Subject: Compact six-axis arm for machine tending

Hello,

We make robots for small machine shops and sell them through dealers, who build the cell, install the arm and look after it. Our dealers keep asking for a compact six-axis industrial arm that loads lathes and mills. We expect to build 400 a year.

It must carry 7 kg at 906 mm reach, measured to the wrist centre. Allow for a load whose centre of mass lies 50 mm in front of the tool face and 50 mm off its axis. The three main axes should reach 300°/s and the wrist axes 400°/s. We need at least 150° each way at the base and in the forearm's roll, and 100° each way at the wrist bend. Repeatability should be 0.05 mm.

The arm works among coolant and chips at 5 to 40 °C and must be IP67. Nothing may hang outside it to snag on a machine door. The gripper needs four 4 mm air lines at 5 bar and an eight-pole 24 V signal socket near the wrist. To enter those doors, the forearm may be at most 140 mm wide over the 300 mm behind the wrist centre.

Two people must be able to lift it, so 60 kg at most. It bolts to our stands with four M10 screws on a 180 mm square. Tools fit ISO 9409-1-31.5-4-M5. The supply is single-phase 220 V, 2.4 kW, through a separate cabinet.

When power fails, the arm must hold its posture, and it must know its position afterwards. Dealers should be able to replace wearing parts in the drives with hand tools, while the arm stays on its stand.

We mill, turn and assemble in house. Around us are foundries for sand, gravity and pressure casting, forges, sheet metal shops, plastic and rubber moulders, extruders, grinders, platers and painters, and we buy drive components from catalogues.

Regards

## Design

**What 7 kg at full stretch asks**

1. **The worst posture is the arm held out level.** The load's centre lies √(133² + 50²) = 142 mm from the wrist centre, so up to 440 + 436 + 142 = 1,018 mm from the shoulder axis J2. It asks 7 × 9.81 × 1.018 = 70 N m, and I estimate another 100 N m for the links. That total sizes the shoulder. At the wrist the lever is 142 mm, which gives 9.8 N m plus about 1 N m for the wrist itself.

2. **Two nearly equal links give the reach.** J2 sits 30 mm in front of J1. The lower arm is 440 mm, and the forearm is 435 mm with a 35 mm rise, so 436 mm in a straight line. The sum is 906 mm. Links of 540 and 336 mm would reach as far, but with the elbow at its limit, 65° down, the wrist would stay about 306 mm from J2 instead of 224 mm. A loader needs that near space.

**Keeping a way open for the cables**

3. **All leads run inside.** Sixteen leads rise through a 30 mm tube in the J1 reducer and fill 35% of its area. Nine go on through a 17 mm tube at J4. A motor in line with J1 would block this way, so J1 and J4 have hollow reducers, with their motors beside them on belts.

4. **Twist is spread over free length.** The cables bear 360° a metre each way. J1's 170° needs 472 mm and has 520. J3's 195° needs 542 and has 650. J4's 170° needs 472 and has 500, which is the tightest of the three. At J2 the harness lies in a loop that unrolls.

5. **J2 and J3 are held on both sides.** With the arm level, J1's peak of 395 N m tries to tilt the J2 joint. From the reducer's face to the middle of the far bearing is 120 mm, so that bearing takes about 395 / 0.12 = 3.3 kN. A one-sided joint would put the whole moment on the reducer's own bearing. The far bearing is a 6824, because its sleeve, 114 mm inside, must pass the 80 mm motor and the harness.

6. **J3's motor sits lower in the arm.** In line with J3, its 120 mm would stand about 100 mm outside the near cover. A belt on 170 mm centres puts it under the fork between the cheeks.

**A wrist that fits through the door**

7. **The J5 and J6 motors lie across the forearm.** They are 88 mm long and fit between the fork's faces, 99 mm apart. With covers the forearm is 120 mm wide.

8. **J6 is driven through the J5 axis.** A motor behind the tool flange would need 88 mm, but the wrist centre is only 83 mm from the tool face. So a belt turns a cross shaft, and two mitre gears turn the corner. Their play reaches the tool divided by 50. In return, J6's motor must also turn whenever J5 moves, and the controller corrects for it.

**Drives against loads**

9. **All six reducers are strain-wave units with crossed-roller bearings**, for low play. Rated torque is the lesser of the reducer's rating and motor × ratio × 0.75. The speeds keep each motor within 6,000 rpm.

| Axis | Motor, overall ratio | Holding load, N m | Rated / peak, N m | Speed, °/s |
|---|---|---|---|---|
| J1 | 750 W, 100 | none | 153 / 395 | 355 |
| J2 | 750 W, 100 | about 170 | 178 / 433 | 355 |
| J3 | 400 W, 100 | about 65 | 82 / 178 | 355 |
| J4 | 200 W, 75 | about 11 | 25 / 56 | 480 |
| J5 | 100 W, 80 | about 11 | 19 / 35 | 450 |
| J6 | 100 W, 50 | 7 × 9.81 × 0.05 = 3.4 | 7 / 23 | 705 |

J2 has only about 5% in hand when it holds the full load at full stretch.

10. **Each motor has a spring-applied brake and a multi-turn absolute encoder.** Two lithium cells in the connector box keep the count, each through its own diode, so one can be changed while the other works.

**Links that are stiff, hollow and closed**

11. **The links are sand castings in A356, aged to T6.** At 400 a year, sand patterns suit twelve different castings. The closed rooms in the turret and lower arm need sand cores, which a die's solid slides could not replace. Walls are mostly 6 to 8 mm, with 1.1° of draft and 2 mm of stock on milled faces.

12. **Strength does not set the walls.** The lower arm's waist is a box about 110 × 132 mm with 6.5 mm walls, so I ≈ 5.6 × 10⁶ mm⁴. J2's peak gives 433,000 × 55 / (5.6 × 10⁶) = 4.25 MPa, where sand-cast A356-T6 bears about 60 MPa in fatigue.

13. **Bearing seats must allow for warmth.** Aluminium outgrows the 150 mm steel ring by 11 × 10⁻⁶ × 150 × 35 = 0.058 mm when 35 K warmer. The seat is bored 0.06 mm under size. But the ring alone may be 0.018 mm small, so the fit has to be worked out with both tolerances before release.

14. **The stops are meant for drive torque, not full speed.** Urethane sleeves sit on a cast 16 mm post at J1 and on 12 mm dowels at J2 and J3. At J2 the drive and the stretched arm's weight press with (433 + 170) / 0.094 = 6.4 kN. Six millimetres above the seat, that bends the dowel to 227 MPa; hardened, it bears over 1,000. Whether its seat in the cast arm bears the push isn't shown and must be calculated. The stretched arm at J1's full speed holds an estimated 240 J, which the post cannot absorb. There the controller's limits and the brakes must stop it. If they fail, the arm breaks through, so the stops of J1, J2 and J3 need buffers that absorb full speed, the drive's push and the arm's weight, on stronger posts, pins and seats that bear the buffers' force. All this has to be worked out and tested, and may take up to 20° of J1's 170° each way.

**Keeping coolant out**

15. **Joints and covers have their own seals.** Lip seals close J1, J4, J5 and the far sides of J2 and J3. J6 and the near sides of J2 and J3 rely on their reducers' seals. Nine NBR gaskets, 0.5 mm thick and squeezed to 0.4, lie under the covers, hatch, connector box and port plate. J2 runs in about 16 ml of oil behind its own seals, and the mitre gears run in grease.

**Making**

- Castings: milled and painted. The paired seats of J2 in the turret, J3 in the lower arm and J5 in the fork are each finished in one clamping, so that they share a line.
- Drive flange, supports, gear cartridge, cross shaft and tool flange: turned from C45. The supports' seal tracks are ground and hard chromed.
- Shoulder cap: turned from 6061. Cable tubes: turned from acetal.
- Five motor plates and the hatch: laser cut from S235. The motor plates' slots give each belt 2 mm of adjustment each way.
- Port plate: laser cut from 6061. Cable bracket: laser cut and bent from DC01.
- Gaskets: cut from sheet.
- Bought: motors, reducers, belts, pulleys, mitre gears, bearings, seals, connectors, pins and screws.

**Assembly and service**

1. Bolt the J1 reducer and its tube under the turret, lower them into the base, and fit motor and belt.
2. Build the J2 reducer and far bearing into the lower arm, lower it between the ears, and fit drive flange and motor.
3. Set the elbow housing in its fork, then fit the J3 reducer, support, motor and belt.
4. Build wrist, fork and extension on the bench, with the harness's slack coil already in the extension. Bolt the forearm to the elbow and fit J4's motor and belt.
5. Lay the harness from the wrist down. The shoulder support goes in over the leads.
6. Screw the two lead clips to the fork, fit the connector box, fill J2 with oil, close the covers and zero the axes at their marks.

The belts of J3, J5 and J6 are reached under side covers. The connector box draws off by 120 mm on its service loops, for changing cells.

**Check against the brief**

- 7 kg at 906 mm with the offset load: the other drives hold it by estimate, but J2 isn't shown to. Its 5% in hand rests on the estimated 100 N m for the links, which has to be worked out from their masses. Above 178 N m in all, J2 needs a stronger drive or lighter links. The tilting load on the wrist's bearings is to be tested.
- Speeds: met by the drives' ratings, 355°/s at the main axes for the 300 asked, and at least 450°/s at the wrist for the 400. Reaching them with the full load at full stretch is to be tested.
- Ranges: met at J4 and J5, with 170° and 120° each way against 150° and 100°. J1 has 170° now, but stays open until its buffers are shown to leave at least 150°.
- Repeatability 0.05 mm: to be tested.
- IP67, among coolant and chips: to be tested.
- 5 to 40 °C: to be tested.
- Nothing outside: met for the arm's own leads. Air and signals near the wrist: met, with four air ports for 4 mm tube and an eight-pole M12 socket for 30 V on the forearm, about 180 mm behind the wrist centre. The air lines are still to be tested at 5 bar. The gripper's own leads run outside from there. Left loose, they could catch on a door, so two nylon clips in front of the ports hold them within 20 mm of the fork's top. Each clip's 13 mm opening takes four 4 mm tubes and a 6 mm cable. Over the ports, the tubes' bends and the signal plug, which should be an angled one, can stand higher and could still catch. They and the slack that J5 and J6 need in front of the clips are to be tried at a machine door. J6 may turn only as far as that slack allows.
- Forearm width: met, 120 mm of the 140 allowed.
- Mass: met by estimate, 52 kg against 60.
- Stand and tool interfaces: met, 11 mm holes on a 180 mm square and the ISO flange.
- 220 V, 2.4 kW: to be tested over a work cycle. The motors' ratings add up to 2.3 kW, so all six at full load would exceed the supply once losses are added. The controller must cap the total draw at 2.4 kW, which may slow some moves.
- Holding posture: to be tested; J2's brake must hold about 170 / 100 = 1.7 N m at the motor.
- Knowing its position afterwards: met by encoders and cells. Two cells of about 2.4 Ah feed the encoders' 0.3 mA for 2 × 2,400 / 0.3 = 16,000 h without power.
- Service on the stand: missed at J1, whose plate screws are reached through the hatch underneath. The J1 and J4 belts also surround the harness, so its leads must be drawn back to change them. The J1, J2 and J4 reducers, the far bearings of J2 and J3 and the lip seals of J1 to J4 and of J5's near side come out only when the arm is parted at those joints. For J1, the stand needs a round opening, between its four screws, wider than the 196 mm hatch: can the buyer provide it, and accept that these parts are changed with the arm parted, and the two belts with the harness drawn back? If not, these joints must be redesigned.

The model below does not have the full-speed buffers and their stronger posts, pins and seats yet. It must not be released before the buffers are proven, J2's load and the bearing fits are worked out, and the buyer has answered on service.

design.py (build123d, millimetres) builds the pieces and their assembly, and ends with product, the parts list, where each made piece names the folder of its shop programs. Part 1 of 4:

FILE: design.py
"""Six-axis industrial arm, 7 kg at 906 mm. The arm points along -x;"near" is -y and "far" is +y."""

import math
from collections import namedtuple
from functools import cache

from build123d import *


# Axes
J2_X, J2_Z, ARM_LENGTH, ELBOW_RISE, FOREARM_LENGTH, HAND_LENGTH = -30, 380, 440, 35, 435, 83
J3_Z = J2_Z + ARM_LENGTH
J4_Z = J3_Z + ELBOW_RISE
J5_X = J2_X - FOREARM_LENGTH
J2_RANGE, J3_RANGE, BELT_SLIDE = (-96, 130), (-195, 65), 2

# Foundry and machine shop
DRAFT = math.tan(math.radians(1.1))  # from the parting in each link's middle plane
STOCK, PRINT, WALL, COVER_WALL, LEAD_IN = 2, 25, 6.5, 4, 0.5
GASKET_SHEET, GASKET = 0.5, 0.4  # as cut, and squeezed by a fifth
PITCH = {3: 0.5, 4: 0.7, 5: 0.8, 6: 1, 8: 1.25, 10: 1.5, 12: 1}  # M12 is fine, for the signal socket
CLEARANCE = {3: 3.4, 4: 4.5, 5: 5.5, 6: 6.6, 8: 9, 10: 11}
HEAD = {3: 5.5, 4: 7, 5: 8.5, 6: 10, 8: 13, 10: 16}  # ISO 4762
KEY = {3: 2.5, 4: 3, 5: 4, 6: 5, 8: 6, 10: 8}
FIT, PRESS, REAM_STOCK = 0.02, 0.015, 0.2  # off the radius of a spigot; on the diameters of a steel bearing seat and a reamed hole
SEAT_PLAY = 0.08  # on a seat that is too wide for the boring head, or whose sleeve takes its line from a bearing
CHROME, TRACK_LEAD_IN = 0.02, (0.7, 2)  # the plating on the seal tracks of J2 and J3, and the taper over which their lips pass
KEYS = {6: (2, 0.8), 8: (2, 0.8), 11: (4, 1.5), 14: (5, 2), 19: (6, 2.5), 30: (4, 1.5), 45: (5, 2)}  # DIN 6885, by shaft: width, and height over the shaft; smaller on the two hollow shafts
RING_CORD, RING_GROOVE = 1.5, (2.02, 1.15)  # an O-ring in a face, and its groove's width and depth
DIAMOND_OVER, DIAMOND_UNDER = 0.03, 0.03  # a diamond pin's shank is pressed into its hole, and its head slips into the other
DIAMOND_LAND, DIAMOND_FLANK = 0.2, 30  # the head's lands as a share of the diameter, and the angle of its flanks
EDGE_BREAK = 0.3  # on the milled edges of castings
COUNTERBORE = {3: 6, 4: 8, 5: 10, 6: 11, 8: 15, 10: 18}

# Base
FOOT, FOOT_HEIGHT, FOOT_CORNER = 205, 20, 8
FOOT_BOLTS, FOOT_HOLE, FOOT_SEAT, FOOT_SEAT_Z = 180, 11, 22, 18.5  # M10 on ISO 7089 washers
DATUM_Y, DATUM_LENGTH, DATUM_HOLES = 110, 110, 80
DRUM_R, DRUM_FOOT_R, DRUM_BAND_Z, BASE_TOP, DRUM_WALL = 119, 109, 195, 215, 8
DECK_Z, J1_HUB_Z, COLLAR_R, COLLAR_TOP, WELL_R, DECK_BORE = 182, 194, 88, 229, 74, 80
HATCH, HATCH_COVER, HATCH_SHEET, HATCH_DEPTH = 174, 196, 3, 4
PAD_X, PAD_HALF, WINDOW_HALF, WINDOW_Z = 104, 78, 57, 25.5
J1_MOTOR_Z, J1_STOP_R, J1_STOP_HALF, J1_STOP_END, J1_STOP_POST = 148, 131, 26, 144, 16
BELT_WAY_X, BELT_WAY_HALF, BELT_WAY_Z = 57, 36, 186  # a recess under the deck, through which the J1 belt passes over its motor's shaft

# Connector box, drawn from its joint face at mid height
BOX_Z, BOX_HEIGHT, BOX_HALF, BOX_DEPTH, BOX_FLANGE, BOX_CHAMFER, BOX_WALL = 113.5, 183, 68, 70, 5, 16, 5
BOX_ROOM = 2  # between its top and the base's ledge, which are both left as cast
PLUG_DROP, PLUG_WINDOW, PLUG_SCREWS = 26, (86, 35), (103, 32)  # heavy-duty connector, size 16 B
# Its modules: place, columns, rows, pitch across, pitch upward and pin
PLUG_MODULES = {"phases": (15, 4, 5, 6.5, 6, 2.5), "brakes": (-7.5, 3, 4, 4.2, 7, 1.6), "signals": (-22.5, 3, 9, 3, 3, 1)}
AIR_PAD, AIR_PAD_DROP, AIR_PAD_Y, AIR_IN_Z = (54, 36), 16, 71, 32
AIR_RECESS, AIR_WALL = (32, 26), 5.2  # behind the pad, so that the barbs stand free
BOARD, BOARD_SCREWS, BOARD_AT, BOARD_SEAT, BOARD_SHEET = (52, 66), (44, 58), (-32, 40), 58, 1.6
BOARD_SOCKETS = {"cabinet": (0, -21), "J1": (-12, 19), "J2": (12, 19), "J3": (-12, 10), "J4": (12, 10), "J5": (-12, 1), "J6": (12, 1), "cell 1": (19, -18), "cell 2": (-19, -18)}
CELL_D, CELL_LENGTH, CELL_AT, CELL_SEAT, CELL_PITCH, CELL_LIFT, CLIP_STRIP, EARTH_X = 14.5, 50, (29, 38), 58, 18, 11.5, 0.5, -25

# Turret: rows of height, front, back, half width and fullness
SKIRT = [(230, -118, 118, 118, 2), (260, -118, 118, 118, 2.03), (290, -119, 107, 121, 2.3), (320, -123, 88, 126, 2.9), (350, -127, 74, 129, 3.5),
         (380, -128, 68, 130, 3.8), (410, -123, 63, 129, 3.5), (440, -107, 47, 125, 2.9), (470, -72, 12, 100, 2.3)]
TURRET_Z, RIM_TOP, BARREL_R, EAR_GAP, EAR_EDGE, TURRET_WALL = 216, 238, 80, 70.5, 8, 7
EARS = [(-135, 220, 5), (125, 220, 5), (125, 250, 5), (100, 280, -22), (J2_X, J2_Z, BARREL_R - 1), (-128, 288, -45), (-135, 231, 5)]
FLOOR = [(-160, 224, 16), (0, 286, 40), (160, 266, 16), (160, 490, 16), (-160, 490, 16)]
TURRET_ROOM = [(-70, 246, 4), (70, 246, 4), (56, 330, 5), (-70, 330, 5)]
J1_HOLE_DEPTH = 16  # for the reducer's ring screws, so that their holes stay blind under the harness
LUG_R, LUG_HALF, LUG_TOP, LUG_BLEND = 135, 10, 236, 5
SIDE_PAD_Y, SIDE_PAD_Z, SIDE_PAD_R, SIDE_PAD_HOLES = 124, 246, 10, 30
CAP_D, CAP_SEAT, CAP_HEIGHT, CAP_FACE, CAP_BEVEL, CAP_CIRCLE, CAP_TURN, CAP_MOUTH = 122, 114, 17, 108, 6, 82, 13, 124.4
CAP_MOUTH_Y, CAP_LEAD_IN, END_CAP = 121.5, (1, 30), (22, 7)  # the cone that squeezes the O-ring, by width and angle, and the cap that shuts J2's oil in
DRIVE_SEAT, DRIVE_CIRCLE, EAR_RECESS, CAP_RING = 102, 104, 84, (118.8, 2)
BONDED_SEAL, EYE_THICK, LUG_THICK, LUG_BARREL = (4.1, 7, 1), 1.5, 0.8, (6.5, 9)
FAR_EAR_Y, FAR_EAR_Z, J2_SUPPORT_SEAT, J2_SUPPORT_D = 92, 258, 81, 140
SHOULDER_COVER = [(0, 0, BARREL_R), (66, 90, 30), (-4, 90, 30)]  # its y points down
SHOULDER_COVER_STEPS = [(6, 0.3), (30, 20)]

# Lower arm, from J2: rows of height, front, back, near side, far side, front and back corner radius
WAIST = [(18, -58, 74, -66, 66, 24, 11), (48, -51, 77, -66, 66, 24, 11), (78, -44, 79.5, -66, 66, 24, 11), (108, -38, 81, -66, 66, 24, 11), (138, -33.5, 82, -66, 66, 24, 11),
         (168, -30, 82, -66, 66, 24, 11), (198, -28, 81.5, -68, 66.5, 24, 13), (228, -27, 80.5, -77, 70.5, 25, 17), (258, -27, 79, -88, 77, 25, 22), (288, -27, 77, -94, 79, 25, 24)]
BARREL_HALF, WAIST_BLEND, CHEEK_LEAN, NEAR_CHEEK, FAR_CHEEK = 68, 16, 9, (80, 100), (62.5, 83)
CHEEK = [(0, 0, 63), (0, -162, 58)]
CHEEK_COVER_DEPTH, CHEEK_COVER_EDGE, CHEEK_BOSS_R = 24, 14, 58
SCOOP = [(-52, 190, 28), (7, 323, 28), (140, 310, 28), (140, 540, 28), (-140, 540, 28), (-140, 190, 28)]
J2_BUMPER_R, J2_BUMPER_SPREAD, J3_BUMPER_R, J3_BUMPER_ANGLE = 94, 12, 70, 167
J2_STOP_PAST, J3_STOP_PAST = 7, 8  # degrees from a bumper's middle at the end of the range to its stop
ROLL_R, ROLL_PAST = 79.5, 3  # room for the forearm's corners to roll, and the degrees past each end of J3 for which it is left
ZERO_HOLES, ZERO_HOLES_Y, BARREL_HOLE_Y, BARREL_HOLE_ANGLE = 20, 60, 52, 132
OIL_PORTS, OIL_PORT_Y, PLUG = (0, -30), 17, (6, 6)  # degrees from the back: one fills and vents J2; one sets the level 20 under the axis, and drains with the arm leaning back by 60
BUMPER_WALL, BUMPER_HEIGHT, BUMPER_PAD, BUMPER_ARCH = 2, 12, 13, 60
BUMPER_TIGHT, STOP_PIN_OVER, STOP_SEAT_UNDER = 0.4, 0.01, 0.02  # a bumper is stretched over its pin; the pin is ground m6, and its seat takes an undersize dowel reamer
STOP_PIN, STOP_BOSS, J2_STOP_DEPTH, J3_STOP_DEPTH = 12, 22, 16, 12  # the dowels in the bumpers of J2 and J3, and their seats
J2_MOTOR_Y, J3_MOTOR_Y, J3_MOTOR_TURN, J3_SUPPORT_SEAT, J3_SUPPORT_D = -12, 89, -33, 74, 84

# Elbow housing, from J3
FOREARM_HALF, FOREARM_HIGH, FOREARM_EDGE = 60, 52, 4
ELBOW_FRONT, ELBOW_BACK, ELBOW_BOTTOM = -97, 58, -68
ELBOW_TOP = ELBOW_RISE + FOREARM_HIGH
ELBOW = [(-115, ELBOW_RISE - FOREARM_HIGH, 6), (-64, ELBOW_RISE - FOREARM_HIGH, 18), (-43, ELBOW_BOTTOM, 40), (75, ELBOW_BOTTOM, 6), (75, ELBOW_TOP, 6), (-115, ELBOW_TOP, 6)]
TOP_PAD_X, TOP_PAD_R, TOP_PAD_HOLES, TOP_PAD_HEIGHT = -36, 9, 30, 4  # for two M6 lifting eyes, above the robot's centre of mass
SIDE_BOSS_Y, BUMPER_BOSS_R, MARK_LUG_R, J3_MARK_ANGLE, UNDER_HOLES_X, UNDER_HOLES = 62, 9.5, 5, 77, -20, 60
REAR_COVER = [(-2, 0, 0), (8, 0.4, 4), (17, 1.5, 12), (24, 4, 25), (29, 9, 44)]  # rows of depth, inset at the sides and inset at top and bottom
REAR_COVER_ROOM = [(-3, 4.5, 4.3), (7, 4.8, 8), (15, 5.7, 15.5), (21, 8, 28), (25, 12, 47)]
J3_HUB_Y, J3_HUB_WALL, J4_HUB_X, J4_HUB_WALL, J4_PLATE_X, J4_PULLEY_X = 57, 9, -69, 8, -30, -43
J4_PLATE_SEAT = (78.4, 30)  # its straight sides span the ribs, so that the motor plate slides between them

# Forearm and wrist, from the wrist centre
FORK_END, FORK_HALF, FORK_GAP, NOSE_R, NOSE_X, TAPER_X = 237, 49.5, 40, 43, -3, 128
EXTENSION_END = FOREARM_LENGTH + ELBOW_FRONT - 1
POCKET = [(-70, -62, 2), (95, -62, 2), (42, 0, 12), (95, 62, 2), (-70, 62, 2)]
FORK_BOSS_Y, FORK_WEB, FORK_COVER_DEPTH, FORK_COVER_SKIN = 32, 4, 10, 3.3
PORT_X, PORT_PLATE, PORT_SHEET, PORT_SUNK, PORT_WINDOW, SIGNAL_AT = 184, (56, 44), 4, 2, (42, 24), (-12, 0)
WRIST_R, WRIST_HALF, WRIST_NOSE_D, WRIST_NOSE_X, J5_MARK_X = 42, 30, 75, -56, 8
J5_HUB_Y, WRIST_MOTOR_Y, WRIST_PULLEY_Y, CARTRIDGE_D, CARTRIDGE_Y = 20, 42, 46.2, 30, 21
J2_BEARING_Y, J3_BEARING_Y, J5_BEARING_Y, HARNESS_WAY, PLUG_TAIL, AIR_TAIL = 44, 43, 37, 64, 14, 11
JOINT_RING, JOINT_RECESS, BUSH, BUSH_Z = (68, 2), 1.5, (15, 26, 12), 18
COIL_WINDOW = [(0, 0, 31), (23, 15, 4), (0, BUSH_Z, -17), (-23, 15, 4)]  # round the bush, to lay the slack coil through
GREASE_FILL, GREASE_FILL_LEAN, GREASE_VENT_ANGLE, GREASE_WAY = (-32, 0, 29.5), 35, 135, 30  # two ports into the room of the mitre gears
GREASE_FLAT = (14, 8)  # milled, so that the upper port's drill starts square; it runs out over the barrel
CARTRIDGE_RING, CARTRIDGE_SCREWS_Y = 45, 40
J1_TUBE, J4_TUBE = (30, 34, 56, 3, -44, 0), (17, 20, 36, 2, -42, 12)  # bore, outside, flange, its thickness, lower end, nose
MITRE_MODULE, MITRE_TEETH, MITRE_FACE, MITRE_BACK, MITRE_BORE, MITRE_HUB = 1, 20, 5, 20, 6, 16
MITRE_SHIM, MITRE_KEY_Z, SHAFT_KEY = (6.05, 12, 0.3), 16, 6  # the shims are picked to set the mesh
TOOL_SPIGOT, TOOL_RECESS, TOOL_CIRCLE, TOOL_PIN, TOOL_STEP, TOOL_DISC = 40, 20, 31.5, 5, 6, 56  # ISO 9409-1-31.5-4-M5
SPIGOT_UNDER, RECESS_OVER, PIN_OVER = 0.03, 0.02, 0.01  # room for 5 um of nickel: plated, they are 39.98 (h8), 20.01 (H7) and 5 H7
STRIP, BRACKET_Y, BRACKET_WIDE, BRACKET_HEEL, BRACKET_FOOT, BRACKET_LEG, BRACKET_HOLES, BUNDLE_R, TIE_WIDE = 1.5, 66, 22, 5, 14, 26, 12, 13, 4.6
MOTOR_TIE_Y, BRAKE_TIE_Y, J2_BUNDLE_DROP = 36, 80.4, 45.75  # two ties hold the harness under the J2 motor, one at each end of the shoulder support
CLAMP_X, CLAMP_Z, CLAMP_REACH, CLAMP_R, CLAMP_WIDE, CLAMP_FOOT = -19, 74, 16, (8.5, 10.5), 12, 1.6  # the P-clamp in the elbow
GUIDE_X, GUIDE_Y, GUIDE_Z, GUIDE_REACH, GUIDE_R = 17, 75, -102, 18, (11, 12.5)  # the wide clip in the far cheek, in which the harness turns freely
LEAD_CLIP_X, LEAD_CLIP_PITCH, LEAD_CLIP_RISE, LEAD_CLIP_REACH, LEAD_CLIP_R = 122, 36, 2, 14, (6.5, 8)  # two clips on top of the fork, for the gripper's own leads

# Bought units in the usual frame sizes; their lengths and bolt rings are estimates
# Each reducer comes with O-rings in its flange and hub faces, which are left out
# A reducer is measured along its axis from the hub's face; a ring is (circle, count, thread).
Reducer = namedtuple("Reducer", "name ratio hub_d hub_out hub_to hub_bore body_d flange_d flange_from flange_to tail_d tail_to ring hub_ring shaft_d hollow shaft_from shaft_to grams")
REDUCERS = {
    "J1": Reducer("hollow strain wave reducer size 32, 80:1, with crossed-roller bearing", -80, 110, 20, 28, 46, 0, 142, 20, 42, 0, 0, (132, 12, 6), (100, 12, 6), 45, 36, -39, 41, (1400, 1100, 600)),
    "J2": Reducer("strain wave reducer size 32, 100:1, for an oil bath, with Oldham coupling and crossed-roller bearing", 100, 80, 3, 17, 26, 113, 138, 26, 46, 70, 48.5, (125, 12, 6), (55, 8, 10), 30, 19, 30, 49, (1900, 800, 400)),
    "J3": Reducer("strain wave reducer size 25, 80:1, with input shaft and crossed-roller bearing", -80, 63, 5, 16, 20, 86, 107, 28, 42, 50, 47, (96, 10, 5), (42, 8, 8), 14, 0, 24, 62, (950, 400, 250)),
    "J4": Reducer("hollow strain wave reducer size 20, 50:1, with crossed-roller bearing", -50, 70, 14, 20, 31, 0, 90, 14, 32, 0, 0, (84, 12, 3), (62, 12, 3), 30, 21, -38, 31, (400, 330, 220)),
    "J5": Reducer("flat strain wave reducer size 17, 80:1, with input shaft and crossed-roller bearing", -80, 51, 2, 9, 10, 60, 73, 22, 26, 0, 0, (66.5, 8, 3), (21.5, 8, 4), 8, 0, 14, 35, (240, 180, 80)),
    "J6": Reducer("strain wave reducer size 14, 50:1, with input shaft and crossed-roller bearing", -50, 54, 5, 8, 14, 0, 73, 5, 15, 36, 39, (65, 12, 3), (47, 12, 3), 6, 0, 10, 63, (260, 170, 60))}
Motor = namedtuple("Motor", "name frame length flange pilot ring shaft_d shaft_out plug grams")
MOTORS = {
    750: Motor("AC servo motor 220 V 750 W 4.8 A, 80 frame, with short sealed shaft, 24 V brake and 17-bit absolute encoder", 80, 121, 8, 70, (90, 4, 5), 19, 24, (14, 12), (1500, 600, 120, 680)),
    400: Motor("AC servo motor 220 V 400 W 2.8 A, 60 frame, with 24 V brake and 17-bit absolute encoder", 60, 120, 7, 50, (70, 4, 5), 14, 30, (14, 12), (850, 330, 90, 380)),
    200: Motor("AC servo motor 220 V 200 W 1.6 A, 60 frame, with short shaft, 24 V brake and 17-bit absolute encoder", 60, 101, 6, 50, (70, 4, 4), 11, 18, (14, 12), (520, 250, 70, 220)),
    100: Motor("AC servo motor 220 V 100 W 1.1 A, short 40 frame for robot wrists, with slim plugs, 24 V brake and 17-bit absolute encoder", 40, 88, 4, 30, (46, 2, 4), 8, 13, (9, 7), (290, 140, 45, 105))}
STATOR_SHARE, BRAKE_SHARE, PLUG_HIGH, PILOT_HIGH = 0.55, 0.8, 8, 3
# Every pulley and gear is driven by a key; its set screw bears on the key and only keeps it in place
# One pulley of each drive has flanges, which leave its belt 0.6 or more of side room
Pulley = namedtuple("Pulley", "pitch teeth bore width flanged screw boss", defaults=[1])
PULLEYS = {
    "J1 motor pulley": Pulley(5, 32, 19, 17, True, (4, 10)), "J1 input pulley": Pulley(5, 40, 45, 17, False, (4, 4)),
    "J3 motor pulley": Pulley(5, 24, 14, 14, True, (4, 6)), "J3 input pulley": Pulley(5, 30, 14, 14, False, (4, 10)),
    "J4 motor pulley": Pulley(3, 32, 11, 12, True, (3, 6)), "J4 input pulley": Pulley(3, 48, 30, 12, False, (3, 4)),
    "Wrist motor pulley": Pulley(3, 24, 8, 9, True, (3, 4), 0.5), "Wrist input pulley": Pulley(3, 24, 8, 8.6, False, (3, 4))}
Belt = namedtuple("Belt", "length width centres motor driven")
BELTS = {"J1": Belt(325, 12, 72.2, "J1 motor pulley", "J1 input pulley"), "J3": Belt(475, 9, 169.9, "J3 motor pulley", "J3 input pulley"),
         "J4": Belt(240, 9, 59.5, "J4 motor pulley", "J4 input pulley"), "J5": Belt(318, 6, 123, "Wrist motor pulley", "Wrist input pulley"),
         "J6": Belt(444, 6, 186, "Wrist motor pulley", "Wrist input pulley")}
PULLEY_RIM = 0.7
BEARINGS = {"6824": (120, 150, 16), "6812": (60, 78, 10), "6810": (50, 65, 7), "688": (8, 16, 5)}
SEATS = {"6824": 149.94, "6812": 77.97, "6810": 64.97}  # in aluminium: still tight when 35 K warmer
SEALS = {"J1": (142, 160, 8), "J2": (120, 150, 8), "J3": (60, 78, 7), "J4": (90, 97, 4), "J5": (60, 70, 4), "J5 far": (52, 60, 4)}
# Motor plates: motor, thickness, screw, slots and the circles that the outline runs round
Plate = namedtuple("Plate", "motor sheet screw slots outline turn")
PLATES = {
    "J1 motor plate": Plate(750, 6, 5, [(x, y) for x in (-48, 48) for y in (14, 34)], [(-33, -33, 7), (33, -33, 7), (48, 10, 7), (48, 37, 7), (-48, 37, 7), (-48, 10, 7)], 0),
    "J3 motor plate": Plate(400, 5, 4, [(42.5, -4), (40, 26), (-40, 26), (-42.5, 5)], [(-34, -7.5, 6), (7.5, -34, 6), (41, -23, -9), (42.5, -6, 5), (40, 28, 6), (-7.5, 34, 6), (-40, 28, 6), (-42.5, 3, 6)], J3_MOTOR_TURN),
    "J4 motor plate": Plate(200, 4, 4, [(-34, 0), (34, 0)], [(-25, -25, 6), (25, -25, 6), (33, -5, 5.5), (33, 5, 5.5), (25, 25, 6), (-25, 25, 6), (-33, 5, 5.5), (-33, -5, 5.5)], 0),
    "Small motor plate": Plate(100, 4, 4, [(-29, 0), (29, 0)], [(-16, -16, 5.5), (16, -16, 5.5), (29, -2, 6), (29, 2, 6), (16, 16, 5.5), (-16, 16, 5.5), (-29, 2, 6), (-29, -2, 6)], 0)}


# Frames: z of each points out of the face, toward the tool or the screw's head
def frame(origin, z, x):
    return Plane(origin, x_dir=x, z_dir=z).location


def near(x, y, z):
    return frame((x, -y, z), (0, -1, 0), (1, 0, 0))


def far(x, y, z):
    return frame((x, y, z), (0, 1, 0), (1, 0, 0))


def rear(x, y, z):
    return frame((x, y, z), (1, 0, 0), (0, 1, 0))


def front(x, y, z):
    return frame((x, y, z), (-1, 0, 0), (0, 1, 0))


def below(x, y, z):
    return frame((x, y, z), (0, 0, -1), (1, 0, 0))


def up(z):
    return Pos(0, 0, z)


def polar(r, angle):
    return r * math.cos(math.radians(angle)), r * math.sin(math.radians(angle))


def ring(circle, count, start=None):
    return [polar(circle / 2, (180 / count if start is None else start) + 360 * k / count) for k in range(count)]


def grid(x, y):
    return [(a, b) for a in sorted({-x / 2, x / 2}) for b in sorted({-y / 2, y / 2})]


def mirrored(spots):
    return [(s * x, y) for x, y in spots for s in (-1, 1)]


FLIP, HOME = Rot(180, 0, 0), Pos(0, 0, 0)
ARM_AT, ELBOW_AT, WRIST_AT = Pos(J2_X, 0, J2_Z), Pos(J2_X, 0, J3_Z), Pos(J5_X, 0, J4_Z)
BOX_AT = rear(PAD_X + GASKET, 0, BOX_Z)
HATCH_AT = below(0, 0, HATCH_DEPTH - GASKET)
CAP_AT = ARM_AT * near(0, CAP_SEAT, 0)
DRIVE_AT = ARM_AT * near(0, BARREL_HALF, 0)
SHOULDER_COVER_AT = ARM_AT * far(0, FAR_EAR_Y + GASKET, 0)
J2_SUPPORT_AT, J3_SUPPORT_AT = ARM_AT * far(0, J2_SUPPORT_SEAT, 0), ELBOW_AT * far(0, J3_SUPPORT_SEAT, 0)
NEAR_CHEEK_AT = ELBOW_AT * near(0, NEAR_CHEEK[1] + GASKET, 0) * Rot(0, 0, CHEEK_LEAN)
FAR_CHEEK_AT = ELBOW_AT * far(0, FAR_CHEEK[1] + GASKET, 0) * Rot(0, 0, 180 - CHEEK_LEAN)
REAR_COVER_AT = ELBOW_AT * rear(ELBOW_BACK + GASKET, 0, (ELBOW_TOP + ELBOW_BOTTOM) / 2)
NEAR_FORK_AT, FAR_FORK_AT = WRIST_AT * near(0, FORK_HALF + GASKET, 0), WRIST_AT * far(0, FORK_HALF + GASKET, 0)
PORT_AT = WRIST_AT * Pos(PORT_X, 0, FOREARM_HIGH - PORT_SUNK + GASKET)
LEAD_CLIP_AT = WRIST_AT * Pos(LEAD_CLIP_X, 0, FOREARM_HIGH + LEAD_CLIP_RISE)
TOOL_AT = WRIST_AT * front(2 * TOOL_STEP - HAND_LENGTH, 0, 0)
CROSS_AT = WRIST_AT * frame((0, 0, 0), (0, 1, 0), (-1, 0, 0)) * Rot(0, 0, 180 / MITRE_TEETH)
CARTRIDGE_AT = WRIST_AT * far(0, 0, 0)
PLUG_AT = BOX_AT * Pos(0, -PLUG_DROP, BOX_DEPTH + STOCK)
BOARD_PLACE = BOX_AT * Pos(*BOARD_AT, BOARD_SEAT) * FLIP
CELLS_AT = BOX_AT * Pos(*CELL_AT, CELL_SEAT) * FLIP
J5_TURN = Rot(0, 0, 180 / REDUCERS["J5"].ring[1])  # so that the belt runs between the heads of the ring screws
REDUCER_AT = {"J1": up(J1_HUB_Z), "J2": ARM_AT * far(0, -BARREL_HALF, 0) * Rot(0, 0, 180), "J3": ELBOW_AT * near(0, J3_HUB_Y, 0), "J4": ELBOW_AT * front(J4_HUB_X, 0, ELBOW_RISE),
              "J5": WRIST_AT * near(0, J5_HUB_Y, 0) * J5_TURN, "J6": TOOL_AT * FLIP}
# A plate lies on z = 0 with its motor under it, and its y points to the driven pulley
PLATE_OF = {"J1": "J1 motor plate", "J3": "J3 motor plate", "J4": "J4 motor plate", "J5": "Small motor plate", "J6": "Small motor plate"}
PLATE_AT = {"J1": Pos(BELTS["J1"].centres, 0, J1_MOTOR_Z) * Rot(0, 0, 90),
            "J3": ELBOW_AT * near(0, J3_MOTOR_Y, 0) * Rot(0, 0, CHEEK_LEAN) * Pos(0, -BELTS["J3"].centres),
            "J4": ELBOW_AT * front(J4_PLATE_X + PLATES["J4 motor plate"].sheet, 0, ELBOW_RISE - BELTS["J4"].centres) * Rot(0, 0, 180),
            "J5": WRIST_AT * near(BELTS["J5"].centres, WRIST_MOTOR_Y, 0) * Rot(0, 0, 90), "J6": WRIST_AT * far(BELTS["J6"].centres, WRIST_MOTOR_Y, 0) * Rot(0, 0, 90)}
WATTS = {"J1": 750, "J2": 750, "J3": 400, "J4": 200, "J5": 100, "J6": 100}
MOTOR_AT = {"J1": PLATE_AT["J1"] * Rot(0, 0, -90), "J2": ARM_AT * near(0, -J2_MOTOR_Y, 0) * Rot(0, 0, 180), "J3": PLATE_AT["J3"] * Rot(0, 0, J3_MOTOR_TURN - 90),
            "J4": PLATE_AT["J4"] * Rot(0, 0, 90), "J5": PLATE_AT["J5"] * Rot(0, 0, -90), "J6": PLATE_AT["J6"] * Rot(0, 0, -90)}
PULLEY_RISE = {"J1": 7, "J3": 16, "J4": 5, "J5": WRIST_PULLEY_Y - WRIST_MOTOR_Y, "J6": WRIST_PULLEY_Y - WRIST_MOTOR_Y}
MOTOR_PULLEY_AT = {j: MOTOR_AT[j] * up(z) for j, z in PULLEY_RISE.items()}
INPUT_PULLEY_AT = {"J1": up(J1_MOTOR_Z + PULLEY_RISE["J1"]), "J3": ELBOW_AT * near(0, J3_MOTOR_Y + PULLEY_RISE["J3"], 0),
                   "J4": ELBOW_AT * front(J4_PULLEY_X + PULLEYS["J4 input pulley"].width, 0, ELBOW_RISE), "J5": WRIST_AT * near(0, WRIST_PULLEY_Y, 0) * J5_TURN, "J6": CROSS_AT * up(WRIST_PULLEY_Y)}
MITRE_AT = [WRIST_AT * front(0, 0, 0), CROSS_AT]
J1_STOP_AT, J2_STOP_AT, J3_STOP_AT = Pos(J1_STOP_R, 0, BASE_TOP), ARM_AT * near(0, BARREL_HALF, 0), ELBOW_AT * near(0, SIDE_BOSS_Y, 0)
J2_STOPS, J3_STOPS = [polar(J2_BUMPER_R, 90 + s * J2_BUMPER_SPREAD) for s in (-1, 1)], [polar(J3_BUMPER_R, J3_BUMPER_ANGLE)]
BUMPER_AT = [*(J2_STOP_AT * Pos(*spot) for spot in J2_STOPS), J3_STOP_AT * Pos(*J3_STOPS[0])]
GUIDE_AT, EYE_TIE_AT = ELBOW_AT * far(GUIDE_X, GUIDE_Y, GUIDE_Z) * Rot(0, 0, 90), far(-6, 82, 298)
MOTOR_TIE_AT, BRAKE_TIE_AT = (ARM_AT * near(0, -y - TIE_WIDE, 0) for y in (MOTOR_TIE_Y, BRAKE_TIE_Y))
EARTH_AT = [CELLS_AT * Pos(EARTH_X, 0), far(-40, 83, 296) * Rot(0, 0, 90)]
BRACKET_AT, CLAMP_AT, BUSH_AT = below(0, BRACKET_Y, 108) * Rot(0, 0, 180), ELBOW_AT * rear(CLAMP_X, 0, CLAMP_Z), WRIST_AT * rear(FORK_END + JOINT_RECESS, 0, BUSH_Z)
OIL_PORT_AT = [ARM_AT * near(0, OIL_PORT_Y, 0) * Rot(0, 0, angle) * rear(BARREL_R, 0, 0) for angle in OIL_PORTS]
GREASE_PORT_AT = [WRIST_AT * Pos(*GREASE_FILL) * Rot(0, -GREASE_FILL_LEAN, 0), WRIST_AT * Rot(0, GREASE_VENT_ANGLE, 0) * up(WRIST_R - 0.5)]
KEY_SEATS = [(MITRE_BORE, MITRE_KEY_Z), (BEARINGS["688"][0], WRIST_PULLEY_Y + PULLEYS["Wrist input pulley"].width / 2)]


class Screws(namedtuple("Screws", "size length at spots grip kind", defaults=["ISO4762"])):
    """Like screws whose heads bear on z = 0 of the frame "at", and whose thread begins "grip" under it.

    All are set with threadlocker; those of reducers and motors are class 12.9.
    A head that bears on aluminium is tightened to 170 MPa under it.
    """

    def places(self):
        return [self.at * Pos(*spot) for spot in self.spots]

    def seen(self, home):
        return home.inverse() * self.at


def flange_screws(j, length, hub_side):
    r = REDUCERS[j]
    return Screws(r.ring[2], length, REDUCER_AT[j] * (up(r.flange_from) * FLIP if hub_side else up(r.flange_to)), ring(*r.ring[:2]), r.flange_to - r.flange_from)


def hub_screws(j, length, grip):
    r = REDUCERS[j]
    return Screws(r.hub_ring[2], length, REDUCER_AT[j] * FLIP * up(grip), ring(*r.hub_ring[:2]), grip)


def motor_screws(j, length):
    m = MOTORS[WATTS[j]]
    return Screws(m.ring[2], length, MOTOR_AT[j] * FLIP * up(m.flange), ring(*m.ring[:2], -45), m.flange)


def plate_screws(j, length, motor_side):
    p = PLATES[PLATE_OF[j]]
    return Screws(p.screw, length, PLATE_AT[j] * (Rot(0, 180, 0) if motor_side else up(p.sheet)), p.slots, p.sheet)


def cover_screws(size, length, at, spots, seat, kind="ISO4762"):
    return Screws(size, length, at * up(seat), spots, seat + GASKET, kind)


def seat_radius(d):
    """Where a set screw meets a shaft's key."""
    return d / 2 + KEYS[d][1]


def set_screw(at, size, length, radius, z):
    return Screws(size, length, at * rear(radius + length, 0, z), [(0, 0)], 0, "ISO4026")


def belt_plane(p):
    return (p.width + p.boss) / 2


def pulley_screw(name, at):
    p = PULLEYS[name]
    return set_screw(at, *p.screw, seat_radius(p.bore), belt_plane(p))


BOX_SPOTS = mirrored([(PAD_HALF - 5, v) for v in (-78, 14, 66)])
SHOULDER_SPOTS = [*(polar(BARREL_R - 5, a) for a in (165, 215, 270, 325)), (83, 50), (84, 107), (-22, 107), (-47, 66)]
CHEEK_SPOTS = mirrored([polar(58.4, 38), (55.7, -45), (53.6, -115), (41.2, -192.7)])
CHEEK_POSTS = [(9, -72), (40, -72)]
REAR_SPOTS = grid(2 * FOREARM_HALF - 14, ELBOW_TOP - ELBOW_BOTTOM - 14)
FORK_SPOTS = [(-41.5, 0), *((x, s * z) for x, z in ((33, 41), (126, 47.5), (218, 47.5)) for s in (-1, 1))]
FORK_POSTS = [(84, -20.5), (84, 20.5)]
PORT_SPOTS, AIR_SPOTS = grid(46, 34), [(10 + x, y) for x, y in grid(11, 13)]
AIR_IN_AT, AIR_IN_SPOTS = BOX_AT * frame((-AIR_PAD_Y, -AIR_PAD_DROP, AIR_IN_Z), (-1, 0, 0), (0, 0, 1)), grid(20, 16)
CLAMP_SPOTS = [(60, 22), (-22, 60), (-60, -22), (22, -60)]
FORK_DOWELS, DOWEL = [(-42, 0), (42, 0)], (5, 16)
SCREWS = {
    "J1 ring screw": flange_screws("J1", 35, True), "J1 hub screw": hub_screws("J1", 20, J1_HUB_Z - DECK_Z),
    "J2 ring screw": flange_screws("J2", 30, True), "J2 hub screw": hub_screws("J2", 30, 16),
    "J3 ring screw": flange_screws("J3", 25, False), "J3 hub screw": hub_screws("J3", 20, J3_HUB_WALL),
    "J4 ring screw": flange_screws("J4", 25, True), "J4 hub screw": hub_screws("J4", 14, J4_HUB_WALL),
    "J5 ring screw": flange_screws("J5", 10, False), "J5 hub screw": hub_screws("J5", 10, 4.5),
    "J6 ring screw": flange_screws("J6", 16, True), "J6 hub screw": hub_screws("J6", 8, 2.7),
    **{f"{j} motor screw": motor_screws(j, n) for j, n in (("J1", 14), ("J2", 16), ("J3", 12), ("J4", 10), ("J5", 8), ("J6", 8))},
    **{f"{j} plate screw": plate_screws(j, n, j in ("J1", "J4")) for j, n in (("J1", 16), ("J3", 12), ("J4", 12), ("J5", 10), ("J6", 10))},
    **{f"{j} motor set screw": pulley_screw(b.motor, MOTOR_PULLEY_AT[j]) for j, b in BELTS.items()},
    **{f"{j} input set screw": pulley_screw(b.driven, INPUT_PULLEY_AT[j]) for j, b in BELTS.items()},
    **{f"{which} mitre set screw": set_screw(at, 3, 4, seat_radius(MITRE_BORE), MITRE_KEY_Z) for which, at in zip(("Driven", "Driving"), MITRE_AT)},
    "J2 end screw": Screws(6, 12, REDUCER_AT["J2"] * up(REDUCERS["J2"].shaft_from) * FLIP, [(0, 0)], 2),
    "Drive flange screw": Screws(6, 16, ARM_AT * near(0, CAP_SEAT - 7, 0), ring(DRIVE_CIRCLE, 12), CAP_SEAT - 7 - DRIVE_SEAT),
    "Cap screw": Screws(4, 20, CAP_AT * up(CAP_HEIGHT - 4.5), ring(CAP_CIRCLE, 4, 45 + CAP_TURN), CAP_HEIGHT - 4.5),
    "Shoulder support screw": Screws(4, 10, J2_SUPPORT_AT * up(5), ring(J2_SUPPORT_D - 9, 8), 5),
    "Elbow support screw": Screws(4, 10, J3_SUPPORT_AT * up(5), ring(J3_SUPPORT_D - 11, 6), 5),
    "Cartridge screw": Screws(3, 16, CARTRIDGE_AT * up(CARTRIDGE_SCREWS_Y), ring(39, 4), CARTRIDGE_SCREWS_Y - WRIST_HALF),
    "Extension screw": Screws(6, 100, WRIST_AT * rear(FORK_END + 90, 0, 0), grid(78, 76), 90),
    "Hatch screw": cover_screws(3, 10, HATCH_AT, ring((HATCH + HATCH_COVER) / 2, 8), HATCH_SHEET, "ISO10642"),
    "Box screw": cover_screws(4, 16, BOX_AT, BOX_SPOTS, BOX_FLANGE),
    "Connector screw": Screws(4, 10, PLUG_AT * up(4), grid(*PLUG_SCREWS), 4),
    "Board screw": Screws(3, 8, BOARD_PLACE * up(BOARD_SHEET), grid(*BOARD_SCREWS), BOARD_SHEET),
    "Shoulder cover screw": cover_screws(4, 12, SHOULDER_COVER_AT, SHOULDER_SPOTS, 5),
    "Near cheek screw": cover_screws(4, 16, NEAR_CHEEK_AT, CHEEK_SPOTS, 8), "Far cheek screw": cover_screws(4, 16, FAR_CHEEK_AT, CHEEK_SPOTS, 8),
    "Near cheek post screw": cover_screws(4, 35, NEAR_CHEEK_AT, CHEEK_POSTS, CHEEK_COVER_DEPTH, "ISO10642"),
    "Far cheek post screw": cover_screws(4, 35, FAR_CHEEK_AT, CHEEK_POSTS, CHEEK_COVER_DEPTH, "ISO10642"),
    "Rear cover screw": cover_screws(4, 12, REAR_COVER_AT, REAR_SPOTS, 5),
    "Near fork screw": cover_screws(3, 10, NEAR_FORK_AT, FORK_SPOTS, 4.5), "Far fork screw": cover_screws(3, 10, FAR_FORK_AT, FORK_SPOTS, 4.5),
    "Near fork post screw": cover_screws(4, 16, NEAR_FORK_AT, FORK_POSTS, FORK_COVER_DEPTH, "ISO10642"),
    "Far fork post screw": cover_screws(4, 16, FAR_FORK_AT, FORK_POSTS, FORK_COVER_DEPTH, "ISO10642"),
    "Port plate screw": cover_screws(3, 10, PORT_AT, PORT_SPOTS, PORT_SHEET, "ISO10642"),
    "Harness guide screw": Screws(4, 8, GUIDE_AT * up(CLAMP_FOOT), [(0, 0)], CLAMP_FOOT), "Eye tie screw": Screws(4, 8, EYE_TIE_AT * up(EYE_THICK), [(0, 0)], EYE_THICK),
    "Clip screw": Screws(3, 6, CELLS_AT * up(CLIP_STRIP), grid(CELL_PITCH, 0), CLIP_STRIP),
    **{f"{which} earth screw": Screws(4, 6, at * up(LUG_THICK), [(0, 0)], LUG_THICK) for which, at in zip(("Box", "Turret"), EARTH_AT)},
    "Base bracket screw": Screws(4, 8, BRACKET_AT * up(STRIP), grid(BRACKET_HOLES, 0), STRIP), "Harness clamp screw": Screws(4, 10, CLAMP_AT * up(CLAMP_FOOT), [(0, 0)], CLAMP_FOOT),
    "Lead clip screw": Screws(4, 8, LEAD_CLIP_AT * up(CLAMP_FOOT), grid(LEAD_CLIP_PITCH, 0), CLAMP_FOOT),
}

# Diamond pins that clock each reducer's case and hub and the drive flange about their spigots, and the extension about its round dowel
# Each is pressed half its length into the made piece that lies under z = 0 of the frame "at", with its relief along the radius.
Pins = namedtuple("Pins", "d length at spots")


def case_pin(j, d):
    r = REDUCERS[j]
    return Pins(d, 2 * d, REDUCER_AT[j] * (up(r.flange_from) if j in ("J3", "J5") else up(r.flange_to) * FLIP), [(r.ring[0] / 2, 0)])


def hub_pin(j, d, *radii):
    return Pins(d, 2 * d, REDUCER_AT[j], [(r, 0) for r in radii])


PINS = {**{f"{j} case pin": case_pin(j, d) for j, d in zip(REDUCERS, (5, 5, 5, 3, 3, 3))},
        "J1 hub pin": hub_pin("J1", 5, 50), "J2 hub pin": hub_pin("J2", 5, 33), "J3 hub pin": hub_pin("J3", 5, 27), "J4 hub pin": hub_pin("J4", 3, 31),
        "J5 hub pin": hub_pin("J5", 4, -20, 20), "J6 hub pin": hub_pin("J6", 3, 23.5), "Drive flange pin": Pins(5, 10, ARM_AT * near(0, DRIVE_SEAT, 0), [(DRIVE_CIRCLE / 2, 0)]),
        "Fork pin": Pins(*DOWEL, WRIST_AT * rear(FORK_END, 0, 0), FORK_DOWELS[1:])}


# Outlines and bodies
def outline(circles, inset=0.0):
    """The taut line round circles (x, y, radius), anticlockwise; a negative radius is a hollow."""
    round_ = [(Vector(x, y), r - inset) for x, y, r in circles]
    runs = []
    for (p, r), (q, s) in zip(round_, round_[1:] + round_[:1]):
        way = q - p
        out = Vector(polar(1, math.degrees(math.atan2(way.Y, way.X) + math.asin((r - s) / way.length)) - 90))
        runs.append((p + out * r, q + out * s))
    return Wire([e for (a, b), (c, _) in zip(runs, runs[1:] + runs[:1]) for e in (Edge.make_line(a, b), Edge.make_tangent_arc(b, b - a, c))])


def rounded(corners):
    """The circles of a polygon with rounded corners (x, y, radius)."""
    circles = []
    for a, (x, y, r), b in zip(corners[-1:] + corners, corners, corners[1:] + corners[:1]):
        u, v = ((Vector(p[:2]) - Vector(x, y)).normalized() for p in (a, b))
        turn = v.cross(u).Z
        centre = Vector(x, y) + (u + v) * (r / abs(turn))
        circles.append((centre.X, centre.Y, math.copysign(r, turn)))
    return circles


def oblong(x0, x1, y0, y1, r):
    return rounded([(x0, y0, r), (x1, y0, r), (x1, y1, r), (x0, y1, r)])


def centred(size, r):
    return oblong(-size[0] / 2, size[0] / 2, -size[1] / 2, size[1] / 2, r)


def prism(at, circles, z0, z1, inset=0.0):
    return at * Solid.extrude(up(z0) * Face(outline(circles, inset)), (0, 0, z1 - z0))


def rod(at, d, z0, z1):
    return at * Solid.make_cylinder(d / 2, z1 - z0, Plane.XY.offset(z0))


def block(x0, x1, y0, y1, z0, z1):
    return Solid.make_box(x1 - x0, y1 - y0, z1 - z0, Plane((x0, y0, z0)))


def spun(profile, at=HOME):
    return at * Solid.revolve(Face(Wire.make_polygon([(r, 0, z) for r, z in profile])), 360, Axis.Z)


def sector(at, r0, r1, z0, z1, start, end):
    return at * Rot(0, 0, start) * Solid.revolve(Face(Wire.make_polygon([(r0, 0, z0), (r1, 0, z0), (r1, 0, z1), (r0, 0, z1)])), end - start, Axis.Z)


def slab(circles, near_y, far_y=None, edge=0, past=0):
    """A side outline drawn out to both sides, with draft from the middle plane and rounded edges."""
    far_y = far_y or near_y
    body = Solid.make_loft([near(0, y, 0) * outline(circles, (abs(y) - near_y) * DRAFT) for y in (-far_y - past, 0, near_y + past)], ruled=True)
    return body.fillet(edge, [e for e in body.edges() if min(abs(e.center().Y + near_y), abs(e.center().Y - far_y)) < 0.01]) if edge else body


def blended(a, b, r):
    """Two bodies that flow into each other."""
    both = a.fuse(b)
    return both.fillet(r, new_edges(a, b, combined=both))


def between(x0, x1):
    """What a casting keeps between two faces that are machined, with their stock."""
    return slab(oblong(x0 - STOCK + 0.6, x1 + STOCK - 0.6, -150, 150, 5), FOREARM_HALF + 5)


def gap(corners, near_y, far_y, edge, grow=0.0):
    """The room between two ears, with a fillet to its floor."""
    body = prism(near(0, 0, 0), rounded(corners), -far_y - grow, near_y + grow, -grow)
    return body.fillet(edge + grow, [e for k in (0, -1) for e in body.edges().group_by(Axis.Y)[k]])


def dish(circles, steps, edge):
    """A cover's body through steps of height and inset, with a rounded top edge."""
    body = Solid.make_loft([up(z) * outline(circles, inset) for z, inset in steps], ruled=True)
    return body.fillet(edge, body.edges().group_by(Axis.Z)[-1]) if edge else body


def oval(z, x0, x1, half, fullness, inset=0.0):
    x, a, b = (x0 + x1) / 2, (x1 - x0) / 2 - inset, half - inset
    units = [(c / r, s / r) for c, s in (polar(1, k * 180 / 16) for k in range(17)) for r in [(abs(c) ** fullness + abs(s) ** fullness) ** (1 / fullness)]]
    lean = DRAFT * min(1, fullness - 2)
    return Wire([Edge.make_spline([Vector(x + way * (a - b * s * lean) * c, way * b * s, z) for c, s in units], parameters=list(range(17))) for way in (1, -1)])


def waist(z, x0, x1, y0, y1, front_r, back_r, inset=0.0):
    lean, crown = 2.2 * DRAFT * y1, 40
    return up(z) * outline(rounded([(x0 + lean, y0, front_r), (x1 - lean, y0, back_r), (x1, 0, crown), (x1 - lean, y1, back_r), (x0 + lean, y1, front_r), (x0, 0, crown)]), inset)


def bosses(home, name, d, depth, high=PRINT + 20):
    """Posts for the threads of a pattern of screws."""
    s = SCREWS[name]
    return [rod(s.seen(home) * up(-s.grip) * Pos(*spot), d, -depth, high) for spot in s.spots]


def cones(spots, d, z0, z1):
    """Drafted posts inside a cover."""
    return [Pos(*spot, z0) * Solid.make_cone(d / 2, d / 2 + (z1 - z0) * 2 * DRAFT, z1 - z0) for spot in spots]


# Machined features. Each is cut from the piece being built, and noted in CUTS for the programs.
Cut = namedtuple("Cut", "kind at spots d depth high more")
CUTS = []


def note(kind, at, tool, spots=((0, 0),), d=0, depth=0, high=0, **more):
    CUTS.append(Cut(kind, at, list(spots), d, depth, high, more))
    add([at * Pos(*spot) * tool for spot in spots], mode=Mode.SUBTRACT)


def face_off(at, size, high=STOCK + 1):
    """A face milled right across."""
    note("face", at, block(-size[0] / 2, size[0] / 2, -size[1] / 2, size[1] / 2, 0, high), high=high, size=size)


def pocket(at, size, r, high, open_=None):
    """A floor at z = 0 between walls with round corners; "open_" is the size of a cored window in it."""
    note("pocket", at, prism(HOME, centred(size, r), 0, high), d=2 * r, high=high, size=size, open_=open_)


def bore(at, d, depth, cored=0, fit=False, high=0, floor=None, in_line=False):
    """A bore from its mouth at z = 0. A fit has a lead-in; "floor" is the stock where only the floor is cut.

    A bore "in_line" is only roughed from this side: it is bored to size through the seat opposite, in the clamping that finishes that seat.
    """
    mouth = [(d / 2, -LEAD_IN), (d / 2 + LEAD_IN, 0), (d / 2 + LEAD_IN, 0.01), (0, 0.01)] if fit and not high else [(d / 2, high), (0, high)]
    note("bore", at, spun([(0, -depth), (d / 2, -depth), *mouth]), d=d, depth=depth, high=high, cored=cored, fit=fit, floor=floor, in_line=in_line)
    if in_line:
        CUTS.append(Cut("line bore", at * up(-depth) * FLIP, [(0, 0)], d, depth + 1, 0, {}))


def lead_in(at, d, wide=LEAD_IN, angle=45):
    """A cone at the mouth of a bore, at this angle to its axis."""
    deep = wide / math.tan(math.radians(angle))
    note("mouth", at, spun([(0, 0), (0, -deep), (d / 2, -deep), (d / 2 + wide, 0)]), d=d, wide=wide, angle=angle)


def shoulder(at, d, reach, high):
    """A face milled round a collar of diameter d."""
    note("shoulder", at, spun([(d / 2, 0), (reach, 0), (reach, high), (d / 2, high)]), d=d, high=high, reach=reach)


def drill(at, spots, d, depth, high=0, ream=False):
    r, deep = ((round(d, 1) - REAM_STOCK) / 2, depth + 0.6) if ream else (d / 2, depth)
    note("ream" if ream else "drill", at, spun([(0, high), (0, -deep - 0.36 * r), *([(r, -deep), (r, -depth)] if ream else []), (d / 2, -depth), (d / 2, high)]), spots, d, depth, high)


def tap(at, spots, size, depth, high=0, on=0):
    """A tapped hole; its core hole may run "on" to a greater depth."""
    core, deep = (size - PITCH[size]) / 2, on or depth + 2 * PITCH[size]
    note("tap", at, spun([(0, high), (0, -deep - 0.36 * core), (core, -deep), (core, -depth), (size / 2, -depth), (size / 2, high)]), spots, size, depth, high, deep=deep)


def spot_face(at, spots, d, high):
    note("spot face", at, rod(HOME, d, 0, high), spots, d, 0, high)


def tapped(home, *names, through=0, on=0):
    for s in map(SCREWS.get, names):
        tap(s.seen(home) * up(-s.grip), s.spots, s.size, through + 2 * PITCH[s.size] if through else round(s.length - s.grip + 1.5 * PITCH[s.size] + 0.3, 1), on=on)


def cleared(home, name, sunk=0, depth=None):
    """Clearance holes for a pattern of screws, counterbored by "sunk" or countersunk."""
    s = SCREWS[name]
    at = s.seen(home)
    if sunk:
        spot_face(at, s.spots, COUNTERBORE[s.size], sunk)
    drill(at, s.spots, CLEARANCE[s.size], depth or s.grip + 0.5)
    if s.kind == "ISO10642":
        note("countersink", at, spun([(0, 0), (0, -1.12 * s.size), (1.12 * s.size, 0)]), s.spots, 2.24 * s.size)


def notched(home, name, circles, high):
    """Seats for the screws round a cover's edge, milled open to its outline."""
    s, wide = SCREWS[name], COUNTERBORE[SCREWS[name].size] + 0.02
    for spot in s.spots:
        out = outline(circles).closest_points(Vector(spot))[0] - Vector(spot)
        at = s.seen(home) * Pos(*spot) * Rot(0, 0, math.degrees(math.atan2(out.Y, out.X)))
        note("notch", at, prism(HOME, [(0, 0, wide / 2), (out.length + wide / 2, 0, wide / 2)], 0, high), d=wide, high=high, reach=out.length + wide / 2)


def faced_bosses(home, name, d):
    s = SCREWS[name]
    spot_face(s.seen(home) * up(-s.grip), s.spots, d, STOCK + 1)
    tapped(home, name)


def pinned(home, *names):
    for p in map(PINS.get, names):
        drill(home.inverse() * p.at, p.spots, p.d, p.length / 2, ream=True)

def pinned_through(home, name, z, thick):
    """A dowel's hole, reamed through a turned piece from its face at z."""
    p = PINS[name]
    drill(up(z), [tuple((home.inverse() * p.at * Pos(*spot)).position)[:2] for spot in p.spots], p.d, thick + 0.5, ream=True)


def ring_groove(at, inside):
    """The groove for an O-ring in a face."""
    (wide, deep), r = RING_GROOVE, (inside + RING_CORD) / 2
    note("ring groove", at, spun([(r - wide / 2, -deep), (r + wide / 2, -deep), (r + wide / 2, 0), (r - wide / 2, 0)]), d=2 * r, depth=deep, wide=wide)


def zero_mark(at, high=2.5):
    """One of the two ticks that stand in line when an axis is at zero."""
    pocket(at * up(-0.8), (2.02, 12), 1.005, high)


def turned(profile, edge=LEAD_IN):
    """Revolves a half section of (radius, z), anticlockwise, with its square outside corners chamfered."""
    points = []
    for a, p, b in zip(profile[-1:] + profile, profile, profile[1:] + profile[:1]):
        u, v = (Vector(a) - Vector(p)).normalized(), (Vector(b) - Vector(p)).normalized()
        points += [tuple(Vector(p) + w * edge)[:2] for w in (u, v)] if p[0] > 0 and v.cross(u).Z > 0.99 else [p]
    CUTS.append(Cut("turn", HOME, points, 0, 0, 0, {}))
    revolve(Face(Wire.make_polygon([(r, 0, z) for r, z in points])), Axis.Z)


# Castings, in A356 aged to T6. Each has a skin with its machining stock, cores with their prints, and the machined piece.
BOX_OUTLINE = rounded([(-BOX_HALF, -BOX_HEIGHT / 2, 8), (BOX_HALF, -BOX_HEIGHT / 2, 8), (BOX_HALF, BOX_HEIGHT / 2 - BOX_CHAMFER, 8), (BOX_HALF - BOX_CHAMFER, BOX_HEIGHT / 2, 8),
                       (BOX_CHAMFER - BOX_HALF, BOX_HEIGHT / 2, 8), (-BOX_HALF, BOX_HEIGHT / 2 - BOX_CHAMFER, 8)])
BOX_RIM = oblong(-PAD_HALF, PAD_HALF, 4 - BOX_HEIGHT / 2, BOX_HEIGHT / 2 - BOX_CHAMFER - 2, 5)
CHEEK_SIDE = [(x, ARM_LENGTH + z, r) for _, v, r in CHEEK for x, z in [polar(v, 90 + CHEEK_LEAN)]]
REAR_SIZE = (2 * FOREARM_HALF, ELBOW_TOP - ELBOW_BOTTOM)


def fork_outline(end, corner=6, nose=NOSE_X):
    """The forearm from the side: a round nose that grows to its full height."""
    bend = FOREARM_HIGH - 2
    return [(nose, 0, NOSE_R), (TAPER_X, -2, bend), (end - corner, corner - FOREARM_HIGH, corner), (end - corner, FOREARM_HIGH - corner, corner), (TAPER_X, 2, bend)]


@cache
def base_skin():
    half, lean = FOOT / 2, FOOT / 2 * DRAFT
    with BuildPart() as skin:
        with BuildSketch(Plane.XY.offset(-10)):
            add(Face(outline(rounded([(lean - half, -half, FOOT_CORNER), (half - lean, -half, FOOT_CORNER), (half, 0, 50), (half - lean, half, FOOT_CORNER), (lean - half, half, FOOT_CORNER), (-half, 0, 50)]))))
            RectangleRounded(DATUM_LENGTH, 2 * (DATUM_Y + STOCK), 4)
        extrude(amount=FOOT_HEIGHT + 20)
        add(slab(oblong(-FOOT, FOOT, -1.5, FOOT_HEIGHT - 0.5, 2), DATUM_Y + 5), mode=Mode.INTERSECT)
        add(spun([(0, 6), (half - 5, 6), (DATUM_Y - 0.5, 18), (DATUM_Y - 0.5, 24), (DRUM_FOOT_R - 1, 28), (DRUM_R, DRUM_BAND_Z), (DRUM_R, COLLAR_TOP + 5), (0, COLLAR_TOP + 5)]))
        add(slab(oblong(40, PAD_X + STOCK + 2, FOOT_HEIGHT / 2, BOX_Z + BOX_HEIGHT / 2, 6), PAD_HALF, edge=4))
        add(slab(oblong(DRUM_R - 15, J1_STOP_END, BASE_TOP - 8, COLLAR_TOP + 5, 2), J1_STOP_HALF))
    return skin.part


@cache
def base_cores():
    roof, inner, slots = DECK_Z - STOCK, DRUM_R - DRUM_WALL, PLATES["J1 motor plate"].slots
    with BuildPart() as room:
        add(spun([(WELL_R + 9, roof - 1), (inner - 1.5, roof - 1), (inner - 0.5, BASE_TOP - 8), (WELL_R + 9, BASE_TOP - 8)]))
        add(block(PAD_X - DRUM_WALL, 2 * DRUM_R, -DRUM_R, DRUM_R, 0, BASE_TOP), mode=Mode.SUBTRACT)
        add(spun([(0, -PRINT), (HATCH / 2, -PRINT), (HATCH / 2, 16), (DRUM_FOOT_R - DRUM_WALL, 28), (inner - 1, roof), (DECK_BORE / 2, roof), (DECK_BORE / 2, J1_HUB_Z + 3), (WELL_R, J1_HUB_Z + 3),
                  (WELL_R, COLLAR_TOP - 6), (WELL_R + 4, COLLAR_TOP - 6), (WELL_R + 4, COLLAR_TOP + STOCK), (COLLAR_R + STOCK, COLLAR_TOP + STOCK), (COLLAR_R + STOCK, BASE_TOP + STOCK),
                  (J1_STOP_END + 6, BASE_TOP + STOCK), (J1_STOP_END + 6, COLLAR_TOP + PRINT), (0, COLLAR_TOP + PRINT)]))
        add(rod(J1_STOP_AT, J1_STOP_POST + 2 * STOCK, 0, BUMPER_HEIGHT), mode=Mode.SUBTRACT)  # the post that stops J1
        add(prism(rear(0, 0, 0), oblong(-WINDOW_HALF, WINDOW_HALF, WINDOW_Z, roof - 0.5, 6), 60, PAD_X + 10))
        add(prism(rear(0, 0, 0), oblong(-BELT_WAY_HALF, BELT_WAY_HALF, J1_MOTOR_Z, BELT_WAY_Z, 5), BELT_WAY_X, PAD_X + 10))
        add(block(PAD_X + STOCK, J1_STOP_END + 6, -PAD_HALF - 3, PAD_HALF + 3, 5, BOX_Z + BOX_HEIGHT / 2 + BOX_ROOM))
        for pair in (slots[:2], slots[2:]):  # webs that carry the J1 motor plate
            add(prism(PLATE_AT["J1"], [(*spot, 6.5) for spot in pair], PLATES["J1 motor plate"].sheet - STOCK, roof - J1_MOTOR_Z + 5), mode=Mode.SUBTRACT)
        add(prism(BRACKET_AT, oblong(-12, 12, -6, 7, 5), -90, STOCK), mode=Mode.SUBTRACT)
    return [room.part]
